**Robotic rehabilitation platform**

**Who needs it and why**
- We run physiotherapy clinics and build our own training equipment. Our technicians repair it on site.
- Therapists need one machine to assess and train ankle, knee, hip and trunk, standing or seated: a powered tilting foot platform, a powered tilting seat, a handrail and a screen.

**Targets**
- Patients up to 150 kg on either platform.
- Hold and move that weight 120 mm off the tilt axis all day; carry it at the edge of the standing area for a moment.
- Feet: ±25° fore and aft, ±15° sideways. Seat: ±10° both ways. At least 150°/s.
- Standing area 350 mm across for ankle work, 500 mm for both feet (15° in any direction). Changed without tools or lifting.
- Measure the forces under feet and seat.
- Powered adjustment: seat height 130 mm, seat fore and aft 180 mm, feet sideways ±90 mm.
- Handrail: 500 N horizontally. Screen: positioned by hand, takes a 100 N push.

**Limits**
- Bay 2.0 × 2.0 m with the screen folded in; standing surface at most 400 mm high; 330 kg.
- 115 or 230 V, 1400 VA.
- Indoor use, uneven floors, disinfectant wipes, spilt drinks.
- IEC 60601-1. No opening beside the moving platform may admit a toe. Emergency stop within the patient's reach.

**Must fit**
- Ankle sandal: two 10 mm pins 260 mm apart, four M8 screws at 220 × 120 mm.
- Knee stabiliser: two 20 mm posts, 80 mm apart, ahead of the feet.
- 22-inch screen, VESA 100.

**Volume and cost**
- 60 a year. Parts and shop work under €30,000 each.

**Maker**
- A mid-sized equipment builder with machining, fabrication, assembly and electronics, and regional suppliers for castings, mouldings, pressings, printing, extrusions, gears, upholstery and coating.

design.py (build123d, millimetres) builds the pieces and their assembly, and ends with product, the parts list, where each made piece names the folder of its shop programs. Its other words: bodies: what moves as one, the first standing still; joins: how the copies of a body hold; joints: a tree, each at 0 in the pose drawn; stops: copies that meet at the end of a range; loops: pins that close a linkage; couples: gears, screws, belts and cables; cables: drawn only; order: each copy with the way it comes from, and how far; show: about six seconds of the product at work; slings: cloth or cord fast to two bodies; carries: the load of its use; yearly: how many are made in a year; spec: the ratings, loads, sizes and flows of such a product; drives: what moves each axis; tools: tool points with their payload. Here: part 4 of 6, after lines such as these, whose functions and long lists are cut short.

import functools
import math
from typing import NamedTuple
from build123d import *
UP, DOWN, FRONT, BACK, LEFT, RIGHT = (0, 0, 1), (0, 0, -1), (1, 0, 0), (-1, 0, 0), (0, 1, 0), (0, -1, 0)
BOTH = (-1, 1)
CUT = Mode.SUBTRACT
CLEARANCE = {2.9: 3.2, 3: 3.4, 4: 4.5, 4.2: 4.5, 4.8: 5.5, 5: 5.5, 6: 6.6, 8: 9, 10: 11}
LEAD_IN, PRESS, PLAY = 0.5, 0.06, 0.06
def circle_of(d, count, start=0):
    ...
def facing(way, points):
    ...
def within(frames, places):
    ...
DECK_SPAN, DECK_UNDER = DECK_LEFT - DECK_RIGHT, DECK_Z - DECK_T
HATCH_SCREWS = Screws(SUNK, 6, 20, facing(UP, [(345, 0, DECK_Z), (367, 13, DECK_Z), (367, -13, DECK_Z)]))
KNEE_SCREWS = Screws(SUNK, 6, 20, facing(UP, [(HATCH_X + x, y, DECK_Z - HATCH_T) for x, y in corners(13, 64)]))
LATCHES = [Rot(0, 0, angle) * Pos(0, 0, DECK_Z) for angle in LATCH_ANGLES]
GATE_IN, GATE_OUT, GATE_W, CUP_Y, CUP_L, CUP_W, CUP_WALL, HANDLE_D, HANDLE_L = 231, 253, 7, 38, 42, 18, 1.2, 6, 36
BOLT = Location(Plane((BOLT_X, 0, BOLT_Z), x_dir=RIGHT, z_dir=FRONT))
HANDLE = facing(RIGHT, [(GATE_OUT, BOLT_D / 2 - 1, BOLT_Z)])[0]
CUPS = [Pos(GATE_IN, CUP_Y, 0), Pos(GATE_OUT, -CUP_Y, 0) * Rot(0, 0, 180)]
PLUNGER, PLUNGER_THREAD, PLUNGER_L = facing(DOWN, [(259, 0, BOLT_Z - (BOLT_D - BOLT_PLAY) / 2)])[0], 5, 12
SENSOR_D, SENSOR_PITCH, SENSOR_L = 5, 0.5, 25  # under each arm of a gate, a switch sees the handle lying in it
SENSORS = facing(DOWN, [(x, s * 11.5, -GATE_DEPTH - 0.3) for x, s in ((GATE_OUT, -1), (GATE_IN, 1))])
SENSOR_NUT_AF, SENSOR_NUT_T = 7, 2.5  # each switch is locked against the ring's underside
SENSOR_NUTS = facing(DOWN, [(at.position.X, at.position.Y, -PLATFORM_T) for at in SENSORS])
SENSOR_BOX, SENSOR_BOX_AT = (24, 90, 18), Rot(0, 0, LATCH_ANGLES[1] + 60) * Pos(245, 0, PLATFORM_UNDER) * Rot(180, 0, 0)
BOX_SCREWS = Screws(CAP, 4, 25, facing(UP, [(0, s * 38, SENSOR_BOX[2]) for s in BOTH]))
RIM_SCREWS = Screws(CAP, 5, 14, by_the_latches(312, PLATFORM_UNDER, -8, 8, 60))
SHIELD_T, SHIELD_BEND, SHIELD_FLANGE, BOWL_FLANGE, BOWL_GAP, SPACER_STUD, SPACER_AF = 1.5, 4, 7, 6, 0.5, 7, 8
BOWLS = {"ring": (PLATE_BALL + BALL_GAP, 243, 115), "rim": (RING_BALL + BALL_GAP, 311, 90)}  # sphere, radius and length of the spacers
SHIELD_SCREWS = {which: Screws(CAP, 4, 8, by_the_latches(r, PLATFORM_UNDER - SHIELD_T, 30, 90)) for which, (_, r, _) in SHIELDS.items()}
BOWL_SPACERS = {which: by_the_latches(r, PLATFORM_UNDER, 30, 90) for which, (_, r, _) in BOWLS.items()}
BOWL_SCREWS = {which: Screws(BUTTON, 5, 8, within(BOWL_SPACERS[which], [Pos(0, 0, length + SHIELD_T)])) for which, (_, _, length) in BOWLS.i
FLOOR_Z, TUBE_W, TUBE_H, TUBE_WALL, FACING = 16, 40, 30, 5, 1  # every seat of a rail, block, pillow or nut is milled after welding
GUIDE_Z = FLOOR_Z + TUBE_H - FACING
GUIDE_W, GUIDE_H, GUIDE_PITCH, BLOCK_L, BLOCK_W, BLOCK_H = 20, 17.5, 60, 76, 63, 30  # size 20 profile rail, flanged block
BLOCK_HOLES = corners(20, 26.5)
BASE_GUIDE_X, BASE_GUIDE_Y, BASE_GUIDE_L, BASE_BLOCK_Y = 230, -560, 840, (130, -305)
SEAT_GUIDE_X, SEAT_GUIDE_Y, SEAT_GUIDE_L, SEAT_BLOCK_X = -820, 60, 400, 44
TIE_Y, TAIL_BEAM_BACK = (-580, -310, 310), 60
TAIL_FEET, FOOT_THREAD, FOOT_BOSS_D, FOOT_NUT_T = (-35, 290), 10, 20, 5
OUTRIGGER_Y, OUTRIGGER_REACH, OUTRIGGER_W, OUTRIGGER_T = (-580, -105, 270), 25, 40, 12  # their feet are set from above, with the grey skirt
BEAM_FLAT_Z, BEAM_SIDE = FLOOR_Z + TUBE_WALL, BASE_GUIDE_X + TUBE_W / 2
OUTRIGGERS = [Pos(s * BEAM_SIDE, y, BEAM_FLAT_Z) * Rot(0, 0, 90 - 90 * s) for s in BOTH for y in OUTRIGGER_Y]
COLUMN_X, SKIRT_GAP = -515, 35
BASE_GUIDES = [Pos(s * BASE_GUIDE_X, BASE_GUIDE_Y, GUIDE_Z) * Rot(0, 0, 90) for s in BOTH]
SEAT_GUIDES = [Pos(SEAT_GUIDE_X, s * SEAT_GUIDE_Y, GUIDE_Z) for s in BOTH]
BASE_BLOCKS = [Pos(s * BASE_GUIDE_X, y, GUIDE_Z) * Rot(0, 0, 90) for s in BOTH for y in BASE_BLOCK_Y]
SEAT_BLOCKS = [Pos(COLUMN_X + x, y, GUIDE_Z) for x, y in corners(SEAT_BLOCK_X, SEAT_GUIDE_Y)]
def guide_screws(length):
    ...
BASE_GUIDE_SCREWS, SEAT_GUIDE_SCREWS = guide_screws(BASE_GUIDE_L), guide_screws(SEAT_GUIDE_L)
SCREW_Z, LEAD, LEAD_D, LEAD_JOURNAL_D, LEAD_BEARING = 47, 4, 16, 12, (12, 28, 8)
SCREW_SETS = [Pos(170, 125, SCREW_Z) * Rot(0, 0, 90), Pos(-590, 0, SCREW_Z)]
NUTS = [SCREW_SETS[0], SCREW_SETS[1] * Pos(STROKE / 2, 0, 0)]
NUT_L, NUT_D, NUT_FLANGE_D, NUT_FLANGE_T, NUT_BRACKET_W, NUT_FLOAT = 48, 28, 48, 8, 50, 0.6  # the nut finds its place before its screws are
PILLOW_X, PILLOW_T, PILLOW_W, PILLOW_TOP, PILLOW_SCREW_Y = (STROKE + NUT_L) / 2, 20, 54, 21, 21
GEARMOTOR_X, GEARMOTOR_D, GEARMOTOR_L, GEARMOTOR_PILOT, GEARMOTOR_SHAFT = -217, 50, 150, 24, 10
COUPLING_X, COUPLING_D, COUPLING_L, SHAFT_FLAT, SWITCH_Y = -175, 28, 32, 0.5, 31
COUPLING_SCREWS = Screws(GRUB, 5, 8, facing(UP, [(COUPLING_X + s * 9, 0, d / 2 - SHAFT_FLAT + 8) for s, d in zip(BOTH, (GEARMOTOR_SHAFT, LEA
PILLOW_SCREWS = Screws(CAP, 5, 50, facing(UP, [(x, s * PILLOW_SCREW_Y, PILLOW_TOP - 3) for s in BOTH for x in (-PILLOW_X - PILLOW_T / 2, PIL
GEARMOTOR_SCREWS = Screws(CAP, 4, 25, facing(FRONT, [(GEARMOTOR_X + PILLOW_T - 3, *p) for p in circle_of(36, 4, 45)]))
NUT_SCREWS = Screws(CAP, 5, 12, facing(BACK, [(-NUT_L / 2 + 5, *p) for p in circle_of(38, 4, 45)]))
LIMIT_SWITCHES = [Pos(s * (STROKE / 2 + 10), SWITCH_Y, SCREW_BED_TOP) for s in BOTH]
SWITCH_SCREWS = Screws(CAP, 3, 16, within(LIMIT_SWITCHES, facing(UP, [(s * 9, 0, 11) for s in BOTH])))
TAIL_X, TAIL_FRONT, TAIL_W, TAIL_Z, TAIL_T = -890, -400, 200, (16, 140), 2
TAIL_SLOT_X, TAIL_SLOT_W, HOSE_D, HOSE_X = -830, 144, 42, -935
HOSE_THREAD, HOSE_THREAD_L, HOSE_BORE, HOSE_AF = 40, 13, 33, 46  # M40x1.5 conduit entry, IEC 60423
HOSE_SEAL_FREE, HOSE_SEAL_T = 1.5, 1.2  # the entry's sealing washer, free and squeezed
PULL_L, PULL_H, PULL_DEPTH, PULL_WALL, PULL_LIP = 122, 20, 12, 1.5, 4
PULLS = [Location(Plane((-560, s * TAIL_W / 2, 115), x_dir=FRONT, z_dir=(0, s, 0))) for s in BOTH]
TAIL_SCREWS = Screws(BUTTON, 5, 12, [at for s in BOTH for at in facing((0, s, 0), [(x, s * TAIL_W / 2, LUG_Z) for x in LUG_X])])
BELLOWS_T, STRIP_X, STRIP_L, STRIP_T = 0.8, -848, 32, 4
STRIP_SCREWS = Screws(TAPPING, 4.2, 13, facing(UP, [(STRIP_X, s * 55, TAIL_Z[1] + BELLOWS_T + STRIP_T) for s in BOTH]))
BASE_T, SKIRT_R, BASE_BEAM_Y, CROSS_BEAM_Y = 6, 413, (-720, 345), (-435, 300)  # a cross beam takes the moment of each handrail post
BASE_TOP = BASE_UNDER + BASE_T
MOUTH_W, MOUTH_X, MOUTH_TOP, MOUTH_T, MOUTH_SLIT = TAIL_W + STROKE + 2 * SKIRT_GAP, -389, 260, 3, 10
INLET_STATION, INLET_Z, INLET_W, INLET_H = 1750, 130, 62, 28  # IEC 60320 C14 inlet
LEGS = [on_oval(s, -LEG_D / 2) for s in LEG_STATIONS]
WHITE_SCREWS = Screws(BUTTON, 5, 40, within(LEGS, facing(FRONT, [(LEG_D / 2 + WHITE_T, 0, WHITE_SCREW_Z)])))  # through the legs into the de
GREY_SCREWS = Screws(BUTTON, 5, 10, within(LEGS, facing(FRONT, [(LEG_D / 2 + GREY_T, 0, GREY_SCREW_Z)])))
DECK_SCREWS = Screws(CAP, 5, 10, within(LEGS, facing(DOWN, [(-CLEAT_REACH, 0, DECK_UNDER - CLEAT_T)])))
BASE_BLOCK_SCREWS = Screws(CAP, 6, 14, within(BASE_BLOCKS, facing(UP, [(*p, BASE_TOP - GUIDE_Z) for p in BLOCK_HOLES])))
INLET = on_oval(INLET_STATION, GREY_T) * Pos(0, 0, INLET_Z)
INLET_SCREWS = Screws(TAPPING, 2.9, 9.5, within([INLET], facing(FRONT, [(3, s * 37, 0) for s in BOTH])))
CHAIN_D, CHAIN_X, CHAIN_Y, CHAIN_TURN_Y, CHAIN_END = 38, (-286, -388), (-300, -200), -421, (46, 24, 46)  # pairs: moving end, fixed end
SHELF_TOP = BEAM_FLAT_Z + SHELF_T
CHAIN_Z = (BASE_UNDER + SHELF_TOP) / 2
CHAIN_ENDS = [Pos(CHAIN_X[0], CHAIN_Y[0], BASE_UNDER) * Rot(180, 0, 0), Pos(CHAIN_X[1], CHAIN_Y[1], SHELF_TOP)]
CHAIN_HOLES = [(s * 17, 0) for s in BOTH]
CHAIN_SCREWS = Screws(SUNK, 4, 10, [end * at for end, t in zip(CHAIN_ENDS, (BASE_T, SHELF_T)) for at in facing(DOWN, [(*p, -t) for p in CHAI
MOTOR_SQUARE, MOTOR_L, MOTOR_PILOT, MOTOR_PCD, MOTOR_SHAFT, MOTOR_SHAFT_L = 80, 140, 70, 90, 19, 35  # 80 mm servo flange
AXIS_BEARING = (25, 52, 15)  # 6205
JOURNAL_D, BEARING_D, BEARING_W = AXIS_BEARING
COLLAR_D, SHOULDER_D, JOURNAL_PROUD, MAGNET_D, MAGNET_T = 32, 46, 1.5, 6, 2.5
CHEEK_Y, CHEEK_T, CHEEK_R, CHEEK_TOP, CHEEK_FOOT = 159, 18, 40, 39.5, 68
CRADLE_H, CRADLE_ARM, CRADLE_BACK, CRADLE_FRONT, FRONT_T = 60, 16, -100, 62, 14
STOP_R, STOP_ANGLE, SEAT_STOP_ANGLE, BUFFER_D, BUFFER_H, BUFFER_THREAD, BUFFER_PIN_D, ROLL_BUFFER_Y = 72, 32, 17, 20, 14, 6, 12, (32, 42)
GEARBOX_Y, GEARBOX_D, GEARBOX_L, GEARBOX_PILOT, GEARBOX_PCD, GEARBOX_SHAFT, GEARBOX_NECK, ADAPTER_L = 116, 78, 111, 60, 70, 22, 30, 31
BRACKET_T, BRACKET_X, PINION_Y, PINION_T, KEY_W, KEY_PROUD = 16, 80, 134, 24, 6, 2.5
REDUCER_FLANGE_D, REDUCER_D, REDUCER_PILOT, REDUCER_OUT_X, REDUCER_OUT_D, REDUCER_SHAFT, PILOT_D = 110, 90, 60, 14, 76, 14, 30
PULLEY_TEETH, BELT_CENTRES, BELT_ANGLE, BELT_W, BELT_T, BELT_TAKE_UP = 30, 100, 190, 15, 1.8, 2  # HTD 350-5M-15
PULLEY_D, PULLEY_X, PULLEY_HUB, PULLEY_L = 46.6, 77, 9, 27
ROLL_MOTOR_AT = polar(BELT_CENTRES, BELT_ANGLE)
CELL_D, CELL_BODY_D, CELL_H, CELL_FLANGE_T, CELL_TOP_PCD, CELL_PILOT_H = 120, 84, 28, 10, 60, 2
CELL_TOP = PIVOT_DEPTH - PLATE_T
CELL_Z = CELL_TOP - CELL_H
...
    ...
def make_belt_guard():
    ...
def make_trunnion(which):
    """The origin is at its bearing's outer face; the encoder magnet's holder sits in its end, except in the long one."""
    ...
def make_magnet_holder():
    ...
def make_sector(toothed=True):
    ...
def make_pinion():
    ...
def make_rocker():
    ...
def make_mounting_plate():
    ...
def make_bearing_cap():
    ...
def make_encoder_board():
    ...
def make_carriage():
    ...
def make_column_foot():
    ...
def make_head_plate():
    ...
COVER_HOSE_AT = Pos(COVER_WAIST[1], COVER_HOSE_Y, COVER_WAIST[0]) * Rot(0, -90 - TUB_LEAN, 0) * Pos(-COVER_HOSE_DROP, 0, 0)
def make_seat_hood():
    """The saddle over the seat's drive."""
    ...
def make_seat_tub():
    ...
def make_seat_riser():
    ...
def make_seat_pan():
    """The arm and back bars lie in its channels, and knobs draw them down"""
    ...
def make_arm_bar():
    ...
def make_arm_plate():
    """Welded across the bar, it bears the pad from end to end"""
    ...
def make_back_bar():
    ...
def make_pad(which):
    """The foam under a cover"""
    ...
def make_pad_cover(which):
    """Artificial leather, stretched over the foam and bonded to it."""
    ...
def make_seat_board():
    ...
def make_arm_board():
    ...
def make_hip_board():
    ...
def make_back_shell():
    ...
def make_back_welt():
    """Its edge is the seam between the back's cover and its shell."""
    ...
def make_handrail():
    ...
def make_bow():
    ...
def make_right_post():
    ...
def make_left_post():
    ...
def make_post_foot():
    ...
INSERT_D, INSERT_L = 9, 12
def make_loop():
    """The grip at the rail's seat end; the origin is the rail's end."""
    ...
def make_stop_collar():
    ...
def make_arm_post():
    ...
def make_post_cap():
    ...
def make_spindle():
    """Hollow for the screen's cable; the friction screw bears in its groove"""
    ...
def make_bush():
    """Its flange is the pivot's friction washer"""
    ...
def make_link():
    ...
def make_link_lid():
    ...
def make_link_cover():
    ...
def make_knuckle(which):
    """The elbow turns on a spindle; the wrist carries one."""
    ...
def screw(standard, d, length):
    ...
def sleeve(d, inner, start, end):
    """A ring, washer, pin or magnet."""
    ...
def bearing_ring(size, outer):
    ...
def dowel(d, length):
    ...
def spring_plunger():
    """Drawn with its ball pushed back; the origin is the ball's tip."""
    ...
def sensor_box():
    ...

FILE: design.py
@piece
def hex_spacer(length):
    with BuildPart() as spacer:
        with BuildSketch():
            RegularPolygon(SPACER_AF / 2, 6, major_radius=False)
        extrude(amount=length)
        boss(None, 5, -SPACER_STUD, 0)
        bore([Pos(0, 0, length)], 5, 10)
    return spacer.part


@piece
def chain_end():
    with BuildPart() as bracket:
        block(*CHAIN_END[:2], (0, CHAIN_END[2]))
        boss(facing(LEFT, [(0, 0, CHAIN_Z - SHELF_TOP)]), CHAIN_D + 0.4, -CHAIN_END[1], CHAIN_END[1], CUT)
        bore(facing(DOWN, [(*p, 0) for p in CHAIN_HOLES]), CHAIN_SCREWS.d, 9)
    return bracket.part


@piece
def safety_edge(name):
    with BuildPart() as edge:
        block(*EDGES[name][0], (0, EDGE_T))
        fillet(edge.edges().filter_by(Axis.X).group_by(Axis.Z)[-1], EDGE_T - 2)
    return edge.part


@piece
def flush_pull():
    with BuildPart() as pull:
        prism(pull_outline(PULL_LIP), level(0), PULL_WALL)
        prism(pull_outline(0), level(0), -PULL_DEPTH)
        block(PULL_L / 3, PULL_H + 1.4, (-TAIL_T - 1.5, -TAIL_T))  # its barbs
        prism(pull_outline(-PULL_WALL), level(PULL_WALL), -PULL_DEPTH, CUT)
    return pull.part


FOOT_STUD, OUTRIGGER_STUD = (7, 33), (7, 44)


@piece
def levelling_foot(stud):
    with BuildPart() as foot:
        Cone(20, 15, 4, align=(Align.CENTER, Align.CENTER, Align.MIN))
        with BuildSketch(level(4)):
            RegularPolygon(6.5, 6, major_radius=False)
        extrude(amount=stud[0] - 4)
        boss(None, FOOT_THREAD, *stud)
        with BuildSketch(level(stud[1])):
            RegularPolygon(2.5, 6, major_radius=False)
        extrude(amount=-4, mode=CUT)
    return foot.part


def guide_profile(length, gap, mode=Mode.ADD):
    block(length, GUIDE_W + 2 * gap, (0, 8 + gap), mode)
    block(length, GUIDE_W - 5 + 2 * gap, (0, GUIDE_H), mode)
    block(length, GUIDE_W + 2 * gap, (13 - gap, GUIDE_H + gap), mode)


@piece
def guide_rail(length):
    with BuildPart() as rail:
        guide_profile((0, length), 0)
        clearance(guide_screws(length), GUIDE_H, counterbore=GUIDE_H)
    return rail.part


@piece
def guide_block():
    with BuildPart() as part:
        block(BLOCK_L, 42, (4.6, BLOCK_H - 1))
        block(51, BLOCK_W, (BLOCK_H - 10, BLOCK_H))
        guide_profile(BLOCK_L, 0.03, CUT)
        bore([Pos(*p, BLOCK_H) for p in BLOCK_HOLES], 6, 10)
    return part.part


ALONG_SCREW = facing(FRONT, [(0, 0, 0)])


@piece
def lead_screw():
    with BuildPart() as part:
        boss(ALONG_SCREW, LEAD_D, -PILLOW_X, PILLOW_X)
        boss(ALONG_SCREW, LEAD_JOURNAL_D, COUPLING_X + 1, PILLOW_X + 12)
        block((COUPLING_X, COUPLING_X + 15), LEAD_D, (LEAD_JOURNAL_D / 2 - SHAFT_FLAT, LEAD_D), CUT)
    return part.part


@piece
def lead_nut():
    with BuildPart() as nut:
        boss(ALONG_SCREW, NUT_FLANGE_D, -NUT_L / 2, NUT_FLANGE_T - NUT_L / 2)
        boss(ALONG_SCREW, NUT_D, -NUT_L / 2, NUT_L / 2 - 4)
        boss(ALONG_SCREW, LEAD_D + 0.1, -NUT_L, NUT_L, CUT)
        clearance(NUT_SCREWS, NUT_FLANGE_T, counterbore=5)
    return nut.part


@piece
def coupling():
    with BuildPart() as part:
        boss(ALONG_SCREW, COUPLING_D, COUPLING_X - COUPLING_L / 2, COUPLING_X + COUPLING_L / 2)
        boss(ALONG_SCREW, LEAD_JOURNAL_D, COUPLING_X, 0, CUT)
        boss(ALONG_SCREW, GEARMOTOR_SHAFT, GEARMOTOR_X, COUPLING_X - 1, CUT)
        bore(COUPLING_SCREWS.places, COUPLING_SCREWS.d, 11, COUPLING_D)
    return part.part


@piece
def gearmotor():
    with BuildPart() as case:
        boss(ALONG_SCREW, GEARMOTOR_D, GEARMOTOR_X - 55, GEARMOTOR_X)
        boss(ALONG_SCREW, GEARMOTOR_D - 4, GEARMOTOR_X - GEARMOTOR_L, GEARMOTOR_X)
        boss(ALONG_SCREW, GEARMOTOR_PILOT, GEARMOTOR_X, GEARMOTOR_X + 3)
        boss(ALONG_SCREW, GEARMOTOR_SHAFT + 0.06, GEARMOTOR_X - 40, 0, CUT)
        boss(ALONG_SCREW, 24.2, GEARMOTOR_X - 40, GEARMOTOR_X - 20, CUT)
        bore(GEARMOTOR_SCREWS.places, GEARMOTOR_SCREWS.d, GEARMOTOR_SCREWS.length + 2)
    return case.part


@piece
def gearmotor_shaft():
    with BuildPart() as shaft:
        boss(ALONG_SCREW, GEARMOTOR_SHAFT, GEARMOTOR_X - 30, COUPLING_X - 2)
        boss(ALONG_SCREW, 24, GEARMOTOR_X - 39.9, GEARMOTOR_X - 20.1)
        block((COUPLING_X - 15, COUPLING_X), LEAD_D, (GEARMOTOR_SHAFT / 2 - SHAFT_FLAT, LEAD_D), CUT)
    return shaft.part


@piece
def limit_switch():
    with BuildPart() as switch:
        block(26, 9, (0, 11))
        bore([Pos(s * 9, 0, 11) for s in BOTH], 3.2, 11)
    return switch.part


@piece
def bellows():
    front, top = COLUMN_X - OUTER_W / 2, TAIL_Z[1]
    folds = 20
    step = (front - 3 - TAIL_SLOT_X - 3) / folds
    ridge = [(TAIL_SLOT_X + 3 + k * step, top - 11 * (k % 2)) for k in range(folds + 1)]
    with BuildPart() as part:
        with BuildSketch(side(TAIL_SLOT_W / 2 - 1)):
            Polygon((STRIP_X - STRIP_L / 2, top), *ridge, (front, top), (front, top + 15), (front - BELLOWS_T, top + 15), (front - BELLOWS_T, top + BELLOWS_T),
                    *((x, z + BELLOWS_T) for x, z in ridge[::-1]), (STRIP_X - STRIP_L / 2, top + BELLOWS_T), align=None)
        extrude(amount=TAIL_SLOT_W - 2, dir=RIGHT)
        clearance(STRIP_SCREWS, STRIP_T + 1)
    return part.part


@piece
def hose_fitting():
    with BuildPart() as fitting:
        with BuildSketch():
            RegularPolygon(HOSE_AF / 2, 6, major_radius=False)
        extrude(amount=6)
        boss(None, HOSE_D + 8, 6, 24)
        boss(None, HOSE_THREAD, -HOSE_THREAD_L, 0)
        bore(None, HOSE_BORE, HOSE_THREAD_L, 24)
        bore(None, HOSE_D + 0.4, -6, 24)
    return fitting.part


@piece
def lock_nut(d, across, height):
    with BuildPart() as nut:
        with BuildSketch():
            RegularPolygon(across / 2, 6, major_radius=False)
            Circle(d / 2, mode=CUT)
        extrude(amount=height)
    return nut.part


def keyed_shaft(d, start, end, key):
    boss(None, d, start, end)
    block((0, d / 2 + KEY_PROUD), KEY_W, key)


@piece
def servo_motor():
    """The origin is on its flange; stator, brake and encoder lie behind."""
    with BuildPart() as case:
        prism(tube_section(MOTOR_SQUARE, MOTOR_SQUARE, 8), level(0), -14)
        prism(rounded(octagon(MOTOR_SQUARE, 12), 3), level(0), -MOTOR_L + 26)
        prism(rounded(octagon(MOTOR_SQUARE - 6, 14), 3), level(0), -MOTOR_L)
        boss(None, MOTOR_PILOT, 0, 3)
        bore(None, MOTOR_SHAFT + 0.06, 20, 3)
        boss(None, 44.6, -95, -20, CUT)
        bore([Pos(*p, 0) for p in MOTOR_HOLES], 6, 13)
    return case.part


@piece
def servo_rotor():
    with BuildPart() as rotor:
        keyed_shaft(MOTOR_SHAFT, -30, MOTOR_SHAFT_L, (10, MOTOR_SHAFT_L))
        boss(None, 44, -94.9, -20.1)
    return rotor.part


def keyed_bore(d, start, end):
    boss(None, d, start, end, CUT)
    block((0, d / 2 + KEY_PROUD + 0.3), KEY_W, (start, end), CUT)


@piece
def gearbox_housing():
    with BuildPart() as case:
        boss(None, GEARBOX_D, -GEARBOX_L, 0)
        boss(None, GEARBOX_PCD + 10, -14, 0)
        prism(tube_section(MOTOR_SQUARE, MOTOR_SQUARE, 8), level(-GEARBOX_L), ADAPTER_L)
        boss(None, GEARBOX_PILOT, 0, 3)
        boss(None, MOTOR_PILOT + 0.04, -GEARBOX_L, -GEARBOX_L + 4, CUT)
        boss(None, 36.2, -GEARBOX_L, -60, CUT)
        boss(None, 44.06, -72.03, -63.97, CUT)
        boss(None, 54.2, -60, -24, CUT)
        bore(None, GEARBOX_NECK + PLAY, 24, 3)
        bore([Pos(*p, 0) for p in circle_of(GEARBOX_PCD, 4, 45)], 6, 13)
        bore([Pos(*p, ADAPTER_L - GEARBOX_L) for p in MOTOR_HOLES], CLEARANCE[6], ADAPTER_L)
    return case.part


@piece
def gearbox_input():
    with BuildPart() as hub:
        boss(None, 36, -GEARBOX_L + 6, -60.2)
        boss(None, 44, -72, -64)  # its bearing
        keyed_bore(MOTOR_SHAFT, -GEARBOX_L, -GEARBOX_L + MOTOR_SHAFT_L)
    return hub.part


GEARBOX_TIP = PINION_Y + PINION_T - GEARBOX_Y - 1


@piece
def gearbox_output():
    with BuildPart() as carrier:
        boss(None, 54, -59.9, -24.1)
        boss(None, GEARBOX_NECK, -30, PINION_Y - GEARBOX_Y)
        keyed_shaft(GEARBOX_SHAFT, 0, GEARBOX_TIP, (PINION_Y - GEARBOX_Y + 1, GEARBOX_TIP))
        bore([Pos(0, 0, GEARBOX_TIP)], PINION_SCREWS.d, 16)
    return carrier.part


ALONG_ROLL = [Location(Plane((0, 0, 0), x_dir=UP, z_dir=FRONT))]
REDUCER_CUP_X = 54


@piece
def reducer_housing():
    with BuildPart() as case:
        boss(ALONG_ROLL, REDUCER_D, REDUCER_OUT_X + 4, CRADLE_FRONT)
        boss(ALONG_ROLL, REDUCER_FLANGE_D, CRADLE_FRONT - 10, CRADLE_FRONT)
        boss(ALONG_ROLL, REDUCER_PILOT, CRADLE_FRONT, CRADLE_FRONT + 10)
        boss(ALONG_ROLL, REDUCER_OUT_D + 0.06, 0, REDUCER_CUP_X + 0.2, CUT)
        boss(ALONG_ROLL, REDUCER_OUT_D + 8.06, 22, 32, CUT)
        boss(ALONG_ROLL, REDUCER_SHAFT + 0.06, 0, 100, CUT)
        clearance(REDUCER_SCREWS, 10)
    return case.part


@piece
def flexspline():
    with BuildPart() as output:
        boss(ALONG_ROLL, REDUCER_OUT_D, REDUCER_OUT_X, REDUCER_CUP_X)
        boss(ALONG_ROLL, REDUCER_OUT_D + 8, 22.03, 31.97)  # crossed roller bearing
        boss(ALONG_ROLL, REDUCER_OUT_D - 3, 32, REDUCER_CUP_X, CUT)
        boss(ALONG_ROLL, PILOT_D, 0, REDUCER_OUT_X + 3, CUT)
        bore(ROCKER_SCREWS.places, ROCKER_SCREWS.d, ROCKER_SCREWS.length + 2)
    return output.part


@piece
def wave_generator():
    """Its axis is z."""
    with BuildPart() as shaft:
        boss(None, REDUCER_OUT_D - 3.2, REDUCER_CUP_X - 12, REDUCER_CUP_X)
        keyed_shaft(REDUCER_SHAFT, REDUCER_CUP_X, PULLEY_X + PULLEY_L - 1, (PULLEY_X, PULLEY_X + PULLEY_L - 1))
    return shaft.part

@piece
def pulley(d):
    with BuildPart() as part:
        boss(None, 38, 0, PULLEY_HUB)
        boss(None, PULLEY_D + 6, PULLEY_HUB, PULLEY_L)
        with BuildSketch(level(PULLEY_HUB + 1)):
            Circle(PULLEY_D)
            Circle(PULLEY_D / 2, mode=CUT)
            with PolarLocations(PULLEY_D / 2 - 0.6, PULLEY_TEETH):
                Circle(1.6)
        extrude(amount=PULLEY_L - PULLEY_HUB - 2, mode=CUT)
        keyed_bore(d, 0, PULLEY_L)
        bore(facing(BACK, [(0, 0, PULLEY_HUB / 2)]), PULLEY_SCREWS.d, 0, 20)
    return part.part


@piece
def belt():
    face = Plane.YZ.offset(PULLEY_X + (PULLEY_HUB + PULLEY_L - BELT_W) / 2)
    with BuildPart() as part:
        prism(lobe((0, 0), PULLEY_D / 2 + BELT_T, ROLL_MOTOR_AT, PULLEY_D / 2 + BELT_T), face, BELT_W)
        prism(lobe((0, 0), PULLEY_D / 2, ROLL_MOTOR_AT, PULLEY_D / 2), face, BELT_W, CUT)
    return part.part


@piece
def load_cell():
    with BuildPart() as cell:
        boss(None, CELL_D, CELL_Z, CELL_Z + CELL_FLANGE_T)
        boss(None, CELL_BODY_D, CELL_Z, CELL_TOP)
        boss(None, PILOT_D, CELL_TOP, CELL_TOP + CELL_PILOT_H)
        boss(None, 20, CELL_Z - CELL_PILOT_H, CELL_Z)
        clearance(CELL_SCREWS, CELL_FLANGE_T)
        bore([Pos(*p, CELL_TOP) for p in circle_of(CELL_TOP_PCD, 6)], 8, 15)
    return cell.part


@piece
def buffer():
    with BuildPart() as part:
        boss(None, BUFFER_D, 0, BUFFER_H)
        boss(None, BUFFER_THREAD, -8, 0)
    return part.part


INNER_UNDER, INNER_COLLAR = COLUMN_Z + COLUMN_END_T - LIFT_RANGE[0], 10


@piece
def outer_column():
    """The lifting column's fixed part; its guides, screw and motor stay undrawn."""
    with BuildPart() as column:
        prism(tube_section(OUTER_W, OUTER_W, 12), Plane(COLUMN).offset(COLUMN_Z), OUTER_L)
        prism(tube_section(INNER_W + PLAY, INNER_W + PLAY, 6), Plane(COLUMN).offset(COLUMN_Z + COLUMN_END_T), OUTER_L, CUT)
        prism(tube_section(INNER_W + 4, INNER_W + 4, 8), Plane(COLUMN).offset(COLUMN_Z + COLUMN_END_T), LIFT_RANGE[1] - LIFT_RANGE[0] + INNER_COLLAR, CUT)
        for pattern in (OUTER_SCREWS, TONGUE_SCREWS):
            bore(pattern.places, pattern.d, pattern.length + 2)
    return column.part


@piece
def inner_column():
    with BuildPart() as column:
        prism(tube_section(INNER_W, INNER_W, 6), Plane(COLUMN).offset(INNER_UNDER), HEAD_PLATE_Z - INNER_UNDER)
        prism(tube_section(INNER_W + 3, INNER_W + 3, 8), Plane(COLUMN).offset(INNER_UNDER), INNER_COLLAR)
        prism(tube_section(INNER_W - 8, INNER_W - 8, 4), Plane(COLUMN).offset(INNER_UNDER), HEAD_PLATE_Z - INNER_UNDER - COLUMN_END_T - 4, CUT)
        bore(INNER_SCREWS.places, INNER_SCREWS.d, INNER_SCREWS.length + 2)
    return column.part


@piece
def star_knob():
    with BuildPart() as knob:
        boss(None, 22, 0, 7)
        with BuildSketch(level(7)):
            Circle(20)
            with PolarLocations(24, 6):
                Circle(7, mode=CUT)
        extrude(amount=11)
        boss(None, KNOB_THREAD, -17, 0)
    return knob.part


LOCK_STEM, LOCK_WING = 32, 41


@piece
def wing_knob():
    with BuildPart() as knob:
        boss(None, LOCK_THREAD, 0, LOCK_STEM)
        boss(None, 16, LOCK_STEM - 4, LOCK_STEM + 8)
        prism(lobe((0, 0), 6, (0, LOCK_WING), 5), level(LOCK_STEM), 19)
    return knob.part


@piece
def lever_screw():
    with BuildPart() as part:
        boss(None, KNOB_THREAD, -RAIL_H - INSERT_L, 0)
        with BuildSketch():
            RegularPolygon(11, 6, major_radius=False)
        extrude(amount=12)
        boss(None, 10, 12, 30)
    return part.part


@piece
def lever_handle():
    with BuildPart() as handle:
        boss(None, 17, 14, 44)
        prism(lobe((0, 0), 8.5, (-33, 0), 7), level(36), 14)
        boss(None, 10, 14, 30, CUT)
    return handle.part


@piece
def stop_button():
    with BuildPart() as body:
        boss(None, STOP_D, -24, STOP_COLLAR_T)
        boss(None, 29, STOP_COLLAR_T, STOP_COLLAR_T + 14)
        boss(None, 16, STOP_COLLAR_T, STOP_COLLAR_T + 24)
    return body.part


@piece
def stop_cap():
    with BuildPart() as cap:
        boss(None, 32, STOP_COLLAR_T + 20, STOP_COLLAR_T + 35)
        fillet(cap.edges().sort_by(Axis.Z)[-1], 4)
        boss(None, 16, 0, STOP_COLLAR_T + 24, CUT)
    return cap.part


@piece
def shoulder_screw():
    with BuildPart() as part:
        boss(None, 8, -8.5, 0)
        boss(None, PIN_D, 0, SHOULDER_L)
        boss(None, 18, SHOULDER_L, SHOULDER_L + 2.5)
        with BuildSketch(level(SHOULDER_L + 2.5)):
            RegularPolygon(2, 6, major_radius=False)
        extrude(amount=-2.5, mode=CUT)
    return part.part


@piece
def disc_spring():
    with BuildPart() as spring:
        with BuildSketch(Plane.XZ):
            Polygon((10, 0), (10, DISC_T), (5.1, DISC_H), (5.1, DISC_H - DISC_T), align=None)
        revolve(axis=Axis.Z)
    return spring.part


@piece
def grommet(hole, wall):
    with BuildPart() as part:
        boss(None, hole, -wall, 0)
        boss(None, hole + 1.5, -wall - 2, -wall)
        boss(None, hole + 6, 0, 2)
        boss(None, hole - 4, -wall - 2, 2, CUT)
    return part.part


ALONG_SPRING, SPRING_PISTON = facing(FRONT, [(0, 0, 0)]), 10


@piece
def gas_spring_rod():
    with BuildPart() as rod:
        boss(facing(LEFT, [(0, 0, 0)]), 15, STAY_T + 0.2 - STAY_W / 2, STAY_W / 2 - STAY_T - 0.2)
        boss(ALONG_SPRING, SPRING_ROD_D, 0, SPRING_ROD_L)
        boss(ALONG_SPRING, SPRING_D - 3, SPRING_ROD_L - SPRING_PISTON, SPRING_ROD_L)
        boss(facing(LEFT, [(0, 0, 0)]), SPRING_PIN_D + PLAY, -STAY_W, STAY_W, CUT)
    return rod.part


@piece
def gas_spring_tube():
    eye = spring_length(RISE)
    with BuildPart() as tube:
        boss(ALONG_SPRING, SPRING_D, 100, eye - 14)
        boss(ALONG_SPRING, SPRING_ROD_D, eye - 14, eye)
        boss(facing(LEFT, [(eye, 0, 0)]), 16, -6, 6)
        boss(facing(LEFT, [(eye, 0, 0)]), SPRING_PIN_D + PLAY, -6, 6, CUT)
        boss(ALONG_SPRING, SPRING_ROD_D + 0.06, 0, SPRING_ROD_L, CUT)
        boss(ALONG_SPRING, SPRING_D - 2.9, SPRING_ROD_L - SPRING_PISTON + eye - spring_length(RISE_LIMITS[1]), SPRING_ROD_L + eye - spring_length(RISE_LIMITS[0]), CUT)
    return tube.part


SCREEN_X = VESA_X + VESA_T + SCREEN_BACK[2]


def screen_pane(room=0, mode=Mode.ADD):
    under, top = SCREEN_Z - SCREEN_H / 2 + 1.5 * SCREEN_BEZEL, SCREEN_Z + SCREEN_H / 2 - SCREEN_BEZEL
    block((SCREEN_X + SCREEN_T - 4, SCREEN_X + SCREEN_T - 1 + room), SCREEN_W - 2 * (SCREEN_BEZEL - room), (under - room, top + room), mode)


@piece
def screen_case():
    with BuildPart() as case:
        prism(Pos(0, SCREEN_Z) * tube_section(SCREEN_W, SCREEN_H, 4), Plane.YZ.offset(SCREEN_X), SCREEN_T)
        prism(Pos(0, SCREEN_Z) * tube_section(*SCREEN_BACK[:2], 15), Plane.YZ.offset(SCREEN_X), -SCREEN_BACK[2])
        fillet(case.edges().group_by(Axis.X)[0], 5)
        screen_pane(1.5, CUT)
        bore(VESA_SCREWS.places, VESA_SCREWS.d, VESA_SCREWS.length + 2)
    return case.part


@piece
def screen_glass():
    with BuildPart() as glass:
        screen_pane()
    return glass.part


TERMINAL = (22, 30, 12)


@piece
def electric_unit(name):
    """A case on two lugs, with its terminal block on top."""
    w, length, h = UNITS[name][0]
    with BuildPart() as unit:
        block(w, length, (0, h))
        block(min(w, 30), length + 4 * LUG_REACH, (0, UNIT_FOOT_T))
        block(*TERMINAL[:2], (h, h + TERMINAL[2]))
        bore([Pos(0, s * (length / 2 + LUG_REACH), UNIT_FOOT_T) for s in BOTH], CLEARANCE[UNIT_SCREWS.d], UNIT_FOOT_T)
    return unit.part


@piece
def transformer():
    with BuildPart() as unit:
        boss(None, TRANSFORMER_D, 0, TRANSFORMER_H)
        fillet(unit.edges().sort_by(Axis.Z)[-1], 20)
        prism(tube_section(184, 184, 12), level(0), 3)
        block(*TERMINAL[:2], (TRANSFORMER_H, TRANSFORMER_H + TERMINAL[2]))
        bore([Pos(*p, 3) for p in TRANSFORMER_HOLES], CLEARANCE[TRANSFORMER_SCREWS.d], 3)
    return unit.part


@piece
def fan():
    with BuildPart() as unit:
        prism(tube_section(FAN_W, FAN_W, 4), level(0), FAN_H)
        bore(None, FAN_W - 4, 0, FAN_H)
        boss(None, 32, 0, FAN_H - 2)
        with PolarLocations(0, 4), Locations((0, 0, 1.5)):
            Box(FAN_W - 2, 4, 3)
        with PolarLocations(25, 7), Locations(Pos(0, 0, 13) * Rot(40, 0, 0)):
            Box(22, 18, 1.5)
        bore([Pos(*p, FAN_H) for p in FAN_HOLES], CLEARANCE[FAN_SCREWS.d], FAN_H)
    return unit.part


@piece
def mains_inlet():
    with BuildPart() as inlet:
        block((-62, 0), INLET_W, INLET_H)
        block((0, 3), 84, 34)
        block((-14, 3), (-28, -4), 20, CUT)
        block((3, 6), (8, 27), 14)
        bore([INLET.inverse() * at for at in INLET_SCREWS.places], CLEARANCE[INLET_SCREWS.d], 3)
    return inlet.part


@piece
def earth_lug():
    with BuildPart() as lug:
        prism(lobe((0, 0), 5, (0, -14), 3), level(0), EARTH_LUG_T)
        boss(facing(RIGHT, [(0, -10, 3)]), 5, 0, 9)
        bore(None, 5.3, 0, EARTH_LUG_T)
    return lug.part


# ================================================================ where the copies stand
HERE = [Location()]
FEET = [guide * Pos(x, 0, -GUIDE_Z) for guide in SEAT_GUIDES for x in TAIL_FEET]
OUTRIGGER_FEET = within(OUTRIGGERS, [Pos(OUTRIGGER_REACH, 0, -BEAM_FLAT_Z)])
TILT_ENDS = within(DRIVES, AXIS_ENDS)
ENCODER_ENDS = within(DRIVES, AXIS_ENDS[1:])
LEAD_BEARINGS = within(SCREW_SETS, [facing((s, 0, 0), [(s * PILLOW_X, 0, 0)])[0] for s in BOTH])
HOSE_ENDS = [at * Pos(0, 0, HOSE_SEAL_T) for at in (Pos(HOSE_X, 0, TAIL_Z[1]), SEAT * COVER_HOSE_AT)]
HALF_TURN = [Location(), Rot(0, 0, 180)]
CHAIR_SIDES = within([SEAT], SIDES)
PITCH_STOPS = within([FOOT], BUFFER_PIN_HOLES[1:2]) + within([SEAT], BUFFER_PIN_HOLES[::2])

FASTENERS = {  # a pattern of screws, and the frames in which it is repeated; machine screws, but for the earth's, go in with medium thread lock
    "Base guide screw": (BASE_GUIDE_SCREWS, BASE_GUIDES),
    "Seat guide screw": (SEAT_GUIDE_SCREWS, SEAT_GUIDES),
    "Pillow screw": (PILLOW_SCREWS, SCREW_SETS),
    "Gearmotor screw": (GEARMOTOR_SCREWS, SCREW_SETS),
    "Coupling screw": (COUPLING_SCREWS, SCREW_SETS),
    "Nut screw": (NUT_SCREWS, NUTS),
    "Switch screw": (SWITCH_SCREWS, SCREW_SETS),
    "Nut bracket screw": (NUT_BRACKET_SCREWS, HERE),
    "Tail screw": (TAIL_SCREWS, HERE),
    "Strip screw": (STRIP_SCREWS, HERE),
    "Base block screw": (BASE_BLOCK_SCREWS, HERE),
    "White skirt screw": (WHITE_SCREWS, HERE),
    "Grey skirt screw": (GREY_SCREWS, HERE),
    "Deck screw": (DECK_SCREWS, HERE),
    "Rim screw": (RIM_SCREWS, HERE),
    "Hatch screw": (HATCH_SCREWS, HERE),
    "Knee screw": (KNEE_SCREWS, HERE),
    "Plate shield screw": (SHIELD_SCREWS["plate"], HERE),
    "Ring shield screw": (SHIELD_SCREWS["ring"], HERE),
    "Ring bowl screw": (BOWL_SCREWS["ring"], HERE),
    "Rim bowl screw": (BOWL_SCREWS["rim"], HERE),
    "Box screw": (BOX_SCREWS, [SENSOR_BOX_AT]),
    "Chain screw": (CHAIN_SCREWS, HERE),
    "Rest screw": (REST_SCREWS, HERE),
    "Plate screw": (PLATE_SCREWS, HERE),
    "Inlet screw": (INLET_SCREWS, HERE),
    "Cheek screw": (CHEEK_SCREWS, DRIVES),
    "Bracket screw": (BRACKET_SCREWS, DRIVES),
    "Gearbox screw": (GEARBOX_SCREWS, DRIVES),
    "Pitch motor screw": (PITCH_MOTOR_SCREWS, DRIVES),
    "Roll motor screw": (ROLL_MOTOR_SCREWS, DRIVES),
    "Pinion screw": (PINION_SCREWS, DRIVES),
    "Sector screw": (SECTOR_SCREWS, DRIVES),
    "Front plate screw": (FRONT_SCREWS, DRIVES),
    "Reducer screw": (REDUCER_SCREWS, DRIVES),
    "Rocker screw": (ROCKER_SCREWS, DRIVES),
    "Pulley screw": (PULLEY_SCREWS, DRIVES),
    "Guard screw": (GUARD_SCREWS, DRIVES),
    "Mounting screw": (MOUNT_SCREWS, DRIVES),
    "Cell screw": (CELL_SCREWS, DRIVES),
    "Cap screw": (CAP_SCREWS, TILT_ENDS),
    "Encoder screw": (ENCODER_SCREWS, ENCODER_ENDS),
    "Hanger bed screw": (HANGER_BED_SCREWS, HERE),
    "Hanger screw": (HANGER_SCREWS, HERE),
    "Seat block screw": (SEAT_BLOCK_SCREWS, HERE),
    "Column foot screw": (COLUMN_FOOT_SCREWS, HERE),
    "Outer column screw": (OUTER_SCREWS, HERE),
    "Inner column screw": (INNER_SCREWS, HERE),
    "Seat bed screw": (SEAT_BED_SCREWS, HERE),
    "Tongue screw": (TONGUE_SCREWS, HERE),
    "Cover screw": (COVER_SCREWS, [SEAT]),
    "Hood screw": (HOOD_SCREWS, [SEAT]),
    "Pan screw": (PAN_SCREWS, [SEAT]),
    "Cushion screw": (CUSHION_SCREWS, [SEAT]),
    "Arm pad screw": (ARM_PAD_SCREWS, CHAIR_SIDES),
    "Hip pad screw": (HIP_PAD_SCREWS, CHAIR_SIDES),
    "Back screw": (BACK_SCREWS, [SEAT]),
    "Post foot screw": (POST_FOOT_SCREWS, POST_FEET),
    "Loop screw": (LOOP_SCREWS, [RAIL_END]),
    "Stop screw": (STOP_SCREWS, [STOP]),
    "Post cap screw": (POST_CAP_SCREWS, [POST_CAP]),
    "Swing screw": (SWING_SCREWS, [LINK]),
    "Pivot screw": (PIVOT_SCREWS, [ELBOW, HEAD]),
    "Link cover screw": (LINK_COVER_SCREWS, [LINK]),
    "Fork screw": (FORK_SCREWS, FORKS),
    "Anvil screw": (ANVIL_SCREWS, FORKS[1:]),
    "VESA screw": (VESA_SCREWS, [SCREEN]),
    "Unit screw": (UNIT_SCREWS, HERE),
    "Transformer screw": (TRANSFORMER_SCREWS, HERE),
    "Fan screw": (FAN_SCREWS, HERE),
    "Board screw": (BOARD_SCREWS, HERE),
    "Tray screw": (TRAY_SCREWS, HERE),
    "Earth screw": (EARTH_SCREWS, HERE),
}
PLACES = {
    "Floor beam": BASE_GUIDES,
    "Tail beam": SEAT_GUIDES,
    "Floor tie": [Pos(0, y, FLOOR_Z + TUBE_H) for y in TIE_Y],
    "Tail lug": [at * Pos(0, 0, -TAIL_T) for at in TAIL_SCREWS.places],
    "Levelling foot": FEET,
    "Foot boss": within(FEET, [Pos(0, 0, FLOOR_Z)]),
    "Outrigger": OUTRIGGERS,
    "Outrigger foot": OUTRIGGER_FEET,
    "Foot nut": within(FEET, [Pos(0, 0, FLOOR_Z - FOOT_NUT_T)]) + within(OUTRIGGER_FEET, [Pos(0, 0, BEAM_FLAT_Z + OUTRIGGER_T)]),
    "Chain end": CHAIN_ENDS,
    "Flush pull": PULLS,
    "Base guide": BASE_GUIDES,
    "Seat guide": SEAT_GUIDES,
    "Guide block": BASE_BLOCKS + SEAT_BLOCKS,
    "Screw pillow": within(SCREW_SETS, HALF_TURN[::-1]),
    "Lead bearing inner": LEAD_BEARINGS,
    "Lead bearing outer": LEAD_BEARINGS,
    "Lead nut": NUTS,
    "Nut bracket": NUTS,
    "Limit switch": within(SCREW_SETS, LIMIT_SWITCHES),
    **dict.fromkeys(("Screw bed", "Gearmotor bracket", "Lead screw", "Coupling", "Gearmotor", "Gearmotor shaft"), SCREW_SETS),
    "Hose fitting": HOSE_ENDS,
    "Hose seal": HOSE_ENDS,
    "Hose nut": [at * Pos(0, 0, -HOSE_SEAL_T - wall) for at, wall in zip(HOSE_ENDS, (TAIL_T, COVER_WALL))],
    "Base beam": [Pos(s * BASE_GUIDE_X, 0, BASE_TOP + TUBE_H) * Rot(0, 0, 90) for s in BOTH],
    "Cross beam": [Pos(0, y, BASE_TOP + TUBE_H) for y in CROSS_BEAM_Y],
    "Leg": within(LEGS, [Pos(0, 0, BASE_TOP)]),
    "Deck cleat": within(LEGS, [Pos(0, 0, DECK_UNDER)]),
    **dict.fromkeys(("Hanger", "Hanger packer", "Hanger shim"), HALF_TURN),
    **{name: places for name, (_, places) in (UNITS | EDGES).items()},
    "Standoff": STANDOFFS,
    "Earth lug": [*FRAME_EARTHS, TRAY_EARTH, DECK_EARTH, SKIRT_EARTH],
    "Latch cup": within(LATCHES, CUPS),
    "Latch bolt": within(LATCHES, [BOLT]),
    "Latch handle": within(LATCHES, [HANDLE]),
    "Latch plunger": within(LATCHES, [PLUNGER]),
    "Latch switch": within(LATCHES, SENSORS),
    "Switch nut": within(LATCHES, SENSOR_NUTS),
    "Ring spacer": BOWL_SPACERS["ring"],
    "Rim spacer": BOWL_SPACERS["rim"],
    **dict.fromkeys(("Bed plate", "Gearbox bracket", "Cradle", "Front plate", "Belt guard", "Sector", "Rocker", "Mounting plate", "Reducer housing", "Flexspline", "Belt", "Load cell"), DRIVES),
    "Cheek": within(DRIVES, HALF_TURN),
    "Dowel": within(DRIVES, within(CHEEK_DOWELS + FRONT_DOWELS + SECTOR_DOWELS, [Pos(0, 0, -DOWEL_L / 2)])),
    "Long trunnion": within(DRIVES, AXIS_ENDS[:1]),
    "Short trunnion": within(DRIVES, AXIS_ENDS[1:2]),
    "Roll journal": within(DRIVES, AXIS_ENDS[2:]),
    **dict.fromkeys(("Axis bearing inner", "Axis bearing outer"), within(TILT_ENDS, [Pos(0, 0, -BEARING_W)])),
    "Bearing cap": TILT_ENDS,
    "Magnet holder": within(ENCODER_ENDS, [Pos(0, 0, JOURNAL_PROUD)]),
    "Encoder magnet": within(ENCODER_ENDS, [Pos(0, 0, JOURNAL_PROUD - MAGNET_T)]),
    "Encoder board": within(ENCODER_ENDS, [Pos(0, 0, CAP_T)]),
    **dict.fromkeys(("Servo motor", "Servo rotor"), within(DRIVES, [PITCH_MOTOR, ROLL_MOTOR])),
    **dict.fromkeys(("Gearbox housing", "Gearbox input", "Gearbox output"), within(DRIVES, [GEARBOX])),
    "Pinion": within(DRIVES, [PINION]),
    "Pinion washer": within(DRIVES, [PINION * Pos(0, 0, PINION_T)]),
    "Wave generator": within(DRIVES, ALONG_ROLL),
    "Reducer pulley": within(DRIVES, PULLEYS[:1]),
    "Motor pulley": within(DRIVES, PULLEYS[1:]),
    "Pitch buffer": PITCH_STOPS,
    "Buffer pin": within(PITCH_STOPS, [Pos(0, 0, -CHEEK_T)]),
    "Roll buffer": within([FOOT], roll_buffers(ROLL_BUFFER_Y[:1])) + within([SEAT], roll_buffers(ROLL_BUFFER_Y[1:])),
    "Hood spacer": within([SEAT], within(HOOD_SCREWS.places, [Pos(0, 0, CHEEK_TOP - COVER_TOP)])),
    "Arm bar": CHAIR_SIDES,
    "Arm plate": within(CHAIR_SIDES, [ARM_PLATE_AT]),
    **dict.fromkeys(("Arm pad", "Arm pad cover", "Arm board"), within(CHAIR_SIDES, [ARM_PAD])),
    **dict.fromkeys(("Hip pad", "Hip pad cover", "Hip board"), within(CHAIR_SIDES, [HIP_PAD])),

    "Star knob": within(CHAIR_SIDES, facing(DOWN, [(0, ARM_KNOB_Y, PAN_Z)])) + within([SEAT], facing(DOWN, [(BACK_KNOB_X, 0, PAN_Z)])),
    "Post foot": POST_FEET,
    "Post doubler": POST_FEET,
    "Rail grommet": [STOP * Pos(0, 0, RAIL_WALL - RAIL_H), ARM_POST],
    "Screen grommet": [Pos(*hole[:2], BASE_TOP) for hole in (SCREEN_WAY, STOP_WAY)],
    "Spindle": PIVOTS,
    "Bush": PIVOTS,
    "Stop pin": within(STOP_PINS, [Pos(0, 0, -STOP_PIN_SEAT)]),
    "Lift stop": within([ELBOW], within(LIFT_STOPS, [Pos(0, 0, LIFT_STOP_PROUD - LIFT_STOP_L)])),
    "Fork": FORKS,
    "Stay pin": within([ELBOW, WRIST], facing(LEFT, [(KNUCKLE_REACH, -STAY_PIN_L / 2, NOSE_R)])),
    "Shoulder screw": within([ELBOW, WRIST], LIFT_PINS) + within([HEAD], TILT_PINS),
    "Friction washer": within([HEAD], TILT_PINS),
    "Tilt washer": within([HEAD], within(TILT_PINS, [Pos(0, 0, SHOULDER_L - DISC_H)])),
    **{name: within(frames, pattern.places) for name, (pattern, frames) in FASTENERS.items()},
}


def copies(name, part):
    return [at * part for at in PLACES[name]]


def screws(name):
    return copies(name, screw(*FASTENERS[name][0][:3]))


if __name__ == "__main__":
    assembly = Compound(children=[
        *copies("Floor beam", make_floor_beam()),  # Floor beam
        *copies("Floor tie", make_floor_tie()),  # Floor tie
        *copies("Tail beam", make_tail_beam()),  # Tail beam
        *copies("Screw bed", make_screw_bed()),  # Screw bed
        *copies("Tail lug", make_tail_lug()),  # Tail lug
        *copies("Foot boss", make_foot_boss()),  # Foot boss
        *copies("Outrigger", make_outrigger()),  # Outrigger
        Location() * make_chain_shelf(),  # Chain shelf-1
        *copies("Chain end", chain_end()),  # Chain end
        *copies("Levelling foot", levelling_foot(FOOT_STUD)),  # Levelling foot
        *copies("Outrigger foot", levelling_foot(OUTRIGGER_STUD)),  # Outrigger foot
        *copies("Foot nut", lock_nut(FOOT_THREAD, 16, FOOT_NUT_T)),  # Foot nut
        *copies("Base guide", guide_rail(BASE_GUIDE_L)),  # Base guide
        *copies("Seat guide", guide_rail(SEAT_GUIDE_L)),  # Seat guide
        *copies("Guide block", guide_block()),  # Guide block
        *copies("Screw pillow", make_screw_pillow()),  # Screw pillow
        *copies("Gearmotor bracket", make_gearmotor_bracket()),  # Gearmotor bracket
        *copies("Nut bracket", make_nut_bracket()),  # Nut bracket
        *copies("Lead bearing inner", bearing_ring(LEAD_BEARING, False)),  # Lead bearing inner
        *copies("Lead bearing outer", bearing_ring(LEAD_BEARING, True)),  # Lead bearing outer
        *copies("Lead screw", lead_screw()),  # Lead screw
        *copies("Lead nut", lead_nut()),  # Lead nut
        *copies("Coupling", coupling()),  # Coupling
        *copies("Gearmotor", gearmotor()),  # Gearmotor
        *copies("Gearmotor shaft", gearmotor_shaft()),  # Gearmotor shaft
        *copies("Limit switch", limit_switch()),  # Limit switch
        *copies("Hose fitting", hose_fitting()),  # Hose fitting
        *copies("Hose seal", sleeve(HOSE_AF, HOSE_THREAD, -HOSE_SEAL_FREE, 0)),  # Hose seal
        *copies("Hose nut", lock_nut(HOSE_THREAD, HOSE_AF, -5)),  # Hose nut
        Location() * make_tail_skirt(),  # Tail skirt-1
        Location() * make_tail_lid(),  # Tail lid-1
        Location() * make_bellows_strip(),  # Bellows strip-1
        Location() * make_slot_tongue(),  # Slot tongue-1
        Location() * make_tongue_rest(),  # Tongue rest-1
        *copies("Flush pull", flush_pull()),  # Flush pull
        *copies("Tub edge", safety_edge("Tub edge")),  # Tub edge
        *copies("Skirt edge", safety_edge("Skirt edge")),  # Skirt edge
        *copies("Tail edge", safety_edge("Tail edge")),  # Tail edge
        *copies("Loop edge", safety_edge("Loop edge")),  # Loop edge
        Location() * bellows(),  # Bellows-1
        Location() * make_base_plate(),  # Base plate-1
        *copies("Base beam", make_base_beam()),  # Base beam
        *copies("Cross beam", make_floor_tie()),  # Cross beam
        *copies("Post doubler", make_post_doubler()),  # Post doubler
        Location(Plane.YZ.offset(MOUTH_X)) * make_mouth_plate(),  # Mouth plate-1
        *copies("Leg", make_leg()),  # Leg
        *copies("Deck cleat", make_deck_cleat()),  # Deck cleat
        *copies("Hanger", make_hanger()),  # Hanger
        *copies("Hanger packer", make_packing(PACKER_Z, BASE_TOP)),  # Hanger packer
        *copies("Hanger shim", make_packing(PACKER_Z - SHIM_T, PACKER_Z)),  # Hanger shim
        Location() * make_tray(),  # Tray-1
        Location() * make_white_skirt("rear"),  # White rear skirt-1
        Location() * make_white_skirt("right"),  # White right skirt-1
        Location() * make_white_skirt("front"),  # White front skirt-1
        Location() * make_grey_skirt("rear"),  # Grey rear skirt-1
        Location() * make_grey_skirt("right"),  # Grey right skirt-1
        Location() * make_grey_skirt("front"),  # Grey front skirt-1
        Location() * make_deck(),  # Deck-1
        Location() * make_hatch(),  # Hatch-1
        Location() * make_knee_block(),  # Knee block-1
        Location() * make_rim(),  # Rim-1
        Location() * make_ring(),  # Ring-1
        Location() * make_foot_plate(),  # Foot plate-1
        Location() * make_plate_lid(),  # Plate lid-1
        *copies("Latch cup", make_latch_cup()),  # Latch cup
        *copies("Latch bolt", make_latch_bolt()),  # Latch bolt
        *copies("Latch handle", dowel(HANDLE_D, HANDLE_L)),  # Latch handle
        *copies("Latch plunger", spring_plunger()),  # Latch plunger
        *copies("Latch switch", dowel(SENSOR_D, SENSOR_L)),  # Latch switch
        *copies("Switch nut", lock_nut(SENSOR_D, SENSOR_NUT_AF, SENSOR_NUT_T)),  # Switch nut
        SENSOR_BOX_AT * sensor_box(),  # Sensor box-1
        Location() * make_shield("plate"),  # Plate shield-1
        Location() * make_shield("ring"),  # Ring shield-1
        Location() * make_bowl("ring"),  # Ring bowl-1
        Location() * make_bowl("rim"),  # Rim bowl-1
        *copies("Ring spacer", hex_spacer(BOWLS["ring"][2])),  # Ring spacer
        *copies("Rim spacer", hex_spacer(BOWLS["rim"][2])),  # Rim spacer
        *copies("Bed plate", make_bed_plate()),  # Bed plate
        *copies("Cheek", make_cheek()),  # Cheek
        *copies("Gearbox bracket", make_gearbox_bracket()),  # Gearbox bracket
        *copies("Cradle", make_cradle()),  # Cradle
        *copies("Front plate", make_front_plate()),  # Front plate
        *copies("Belt guard", make_belt_guard()),  # Belt guard
        *copies("Sector", make_sector()),  # Sector
        *copies("Pinion", make_pinion()),  # Pinion
        *copies("Rocker", make_rocker()),  # Rocker
        *copies("Mounting plate", make_mounting_plate()),  # Mounting plate
        *copies("Bearing cap", make_bearing_cap()),  # Bearing cap
        *copies("Encoder board", make_encoder_board()),  # Encoder board
        *copies("Long trunnion", make_trunnion("long")),  # Long trunnion
        *copies("Short trunnion", make_trunnion("short")),  # Short trunnion
        *copies("Roll journal", make_trunnion("roll")),  # Roll journal
        *copies("Axis bearing inner", bearing_ring(AXIS_BEARING, False)),  # Axis bearing inner
        *copies("Axis bearing outer", bearing_ring(AXIS_BEARING, True)),  # Axis bearing outer
        *copies("Dowel", dowel(DOWEL_D, DOWEL_L)),  # Dowel
        *copies("Magnet holder", make_magnet_holder()),  # Magnet holder
        *copies("Encoder magnet", dowel(MAGNET_D, MAGNET_T)),  # Encoder magnet
        *copies("Pinion washer", sleeve(28, 6.6, 0, 2)),  # Pinion washer
        *copies("Servo motor", servo_motor()),  # Servo motor
        *copies("Servo rotor", servo_rotor()),  # Servo rotor
        *copies("Gearbox housing", gearbox_housing()),  # Gearbox housing
        *copies("Gearbox input", gearbox_input()),  # Gearbox input
        *copies("Gearbox output", gearbox_output()),  # Gearbox output
        *copies("Reducer housing", reducer_housing()),  # Reducer housing
        *copies("Flexspline", flexspline()),  # Flexspline
        *copies("Wave generator", wave_generator()),  # Wave generator
        *copies("Belt", belt()),  # Belt
        *copies("Load cell", load_cell()),  # Load cell
        *copies("Reducer pulley", pulley(REDUCER_SHAFT)),  # Reducer pulley
        *copies("Motor pulley", pulley(MOTOR_SHAFT)),  # Motor pulley
        *copies("Buffer pin", dowel(BUFFER_PIN_D, CHEEK_T + BUFFER_H)),  # Buffer pin
        *copies("Pitch buffer", sleeve(BUFFER_D, BUFFER_PIN_D - 0.5, 0, BUFFER_H)),  # Pitch buffer
        *copies("Roll buffer", buffer()),  # Roll buffer
        Location() * make_carriage(),  # Carriage-1
        Location() * make_column_foot(),  # Column foot-1
        Location() * outer_column(),  # Outer column-1
        Location() * inner_column(),  # Inner column-1
        Location() * make_head_plate(),  # Head plate-1
        SEAT * make_seat_tub(),  # Seat tub-1
        SEAT * make_seat_hood(),  # Seat hood-1
        *copies("Hood spacer", sleeve(8, 4.3, 0, SPACER_L)),  # Hood spacer
        SEAT * make_seat_riser(),  # Seat riser-1
        SEAT * make_seat_pan(),  # Seat pan-1
        SEAT * make_back_bar(),  # Back bar-1
        SEAT * Pos(0, 0, PAN_TOP) * make_seat_board(),  # Seat board-1
        SEAT * Pos(0, 0, PAN_TOP) * make_pad("seat"),  # Cushion-1
        SEAT * Pos(0, 0, PAN_TOP) * make_pad_cover("seat"),  # Cushion cover-1
        SEAT * BACK_SHELL * make_back_shell(),  # Back shell-1
        SEAT * BACK_SHELL * Pos(0, 0, PLY_T) * make_back_welt(),  # Back welt-1
        SEAT * BACK_SHELL * Pos(0, 0, PLY_T + WELT_T) * make_pad("back"),  # Back pad-1
        SEAT * BACK_SHELL * Pos(0, 0, PLY_T + WELT_T) * make_pad_cover("back"),  # Back pad cover-1
        *copies("Arm bar", make_arm_bar()),  # Arm bar
        *copies("Arm plate", make_arm_plate()),  # Arm plate
        *copies("Arm board", make_arm_board()),  # Arm board
        *copies("Arm pad", make_pad("arm")),  # Arm pad
        *copies("Arm pad cover", make_pad_cover("arm")),  # Arm pad cover
        *copies("Hip board", make_hip_board()),  # Hip board
        *copies("Hip pad", make_pad("hip")),  # Hip pad
        *copies("Hip pad cover", make_pad_cover("hip")),  # Hip pad cover
        *copies("Star knob", star_knob()),  # Star knob
        Location() * make_handrail(),  # Handrail-1
        BOW_START * make_bow(),  # Bow-1
        RIGHT_POST * make_right_post(),  # Right post-1
        LEFT_POST * make_left_post(),  # Left post-1
        *copies("Post foot", make_post_foot()),  # Post foot
        RAIL_END * make_loop(),  # Loop-1
        RAIL_END * LEVER * Pos(0, 0, -RAIL_H) * sleeve(INSERT_D, KNOB_THREAD, -INSERT_L, 0),  # Loop insert-1
        RAIL_END * LEVER * lever_screw(),  # Lever screw-1
        RAIL_END * LEVER * lever_handle(),  # Lever handle-1
        STOP * make_stop_collar(),  # Stop collar-1
        *copies("Rail grommet", grommet(POST_WAY_D, RAIL_WALL)),  # Rail grommet
        Pos(*TAIL_WAY[:2], BASE_TOP) * grommet(TAIL_WAY[2], BASE_T),  # Tail grommet-1
        *copies("Screen grommet", grommet(SCREEN_WAY[2], BASE_T)),  # Screen grommet
        STOP * stop_button(),  # Stop button-1
        STOP * stop_cap(),  # Stop cap-1
        STOP * lock_nut(STOP_D, 25, -5),  # Stop nut-1
        ARM_POST * make_arm_post(),  # Arm post-1
        POST_CAP * make_post_cap(),  # Post cap-1
        *copies("Spindle", make_spindle()),  # Spindle
        *copies("Bush", make_bush()),  # Bush
        *copies("Stop pin", dowel(STOP_PIN_D, STOP_PIN_L)),  # Stop pin
        *copies("Lift stop", dowel(STOP_PIN_D, LIFT_STOP_L)),  # Lift stop
        LINK * make_link(),  # Link-1
        LINK * make_link_lid(),  # Link lid-1
        LINK * make_link_cover(),  # Link cover-1
        ELBOW * make_knuckle("elbow"),  # Elbow-1
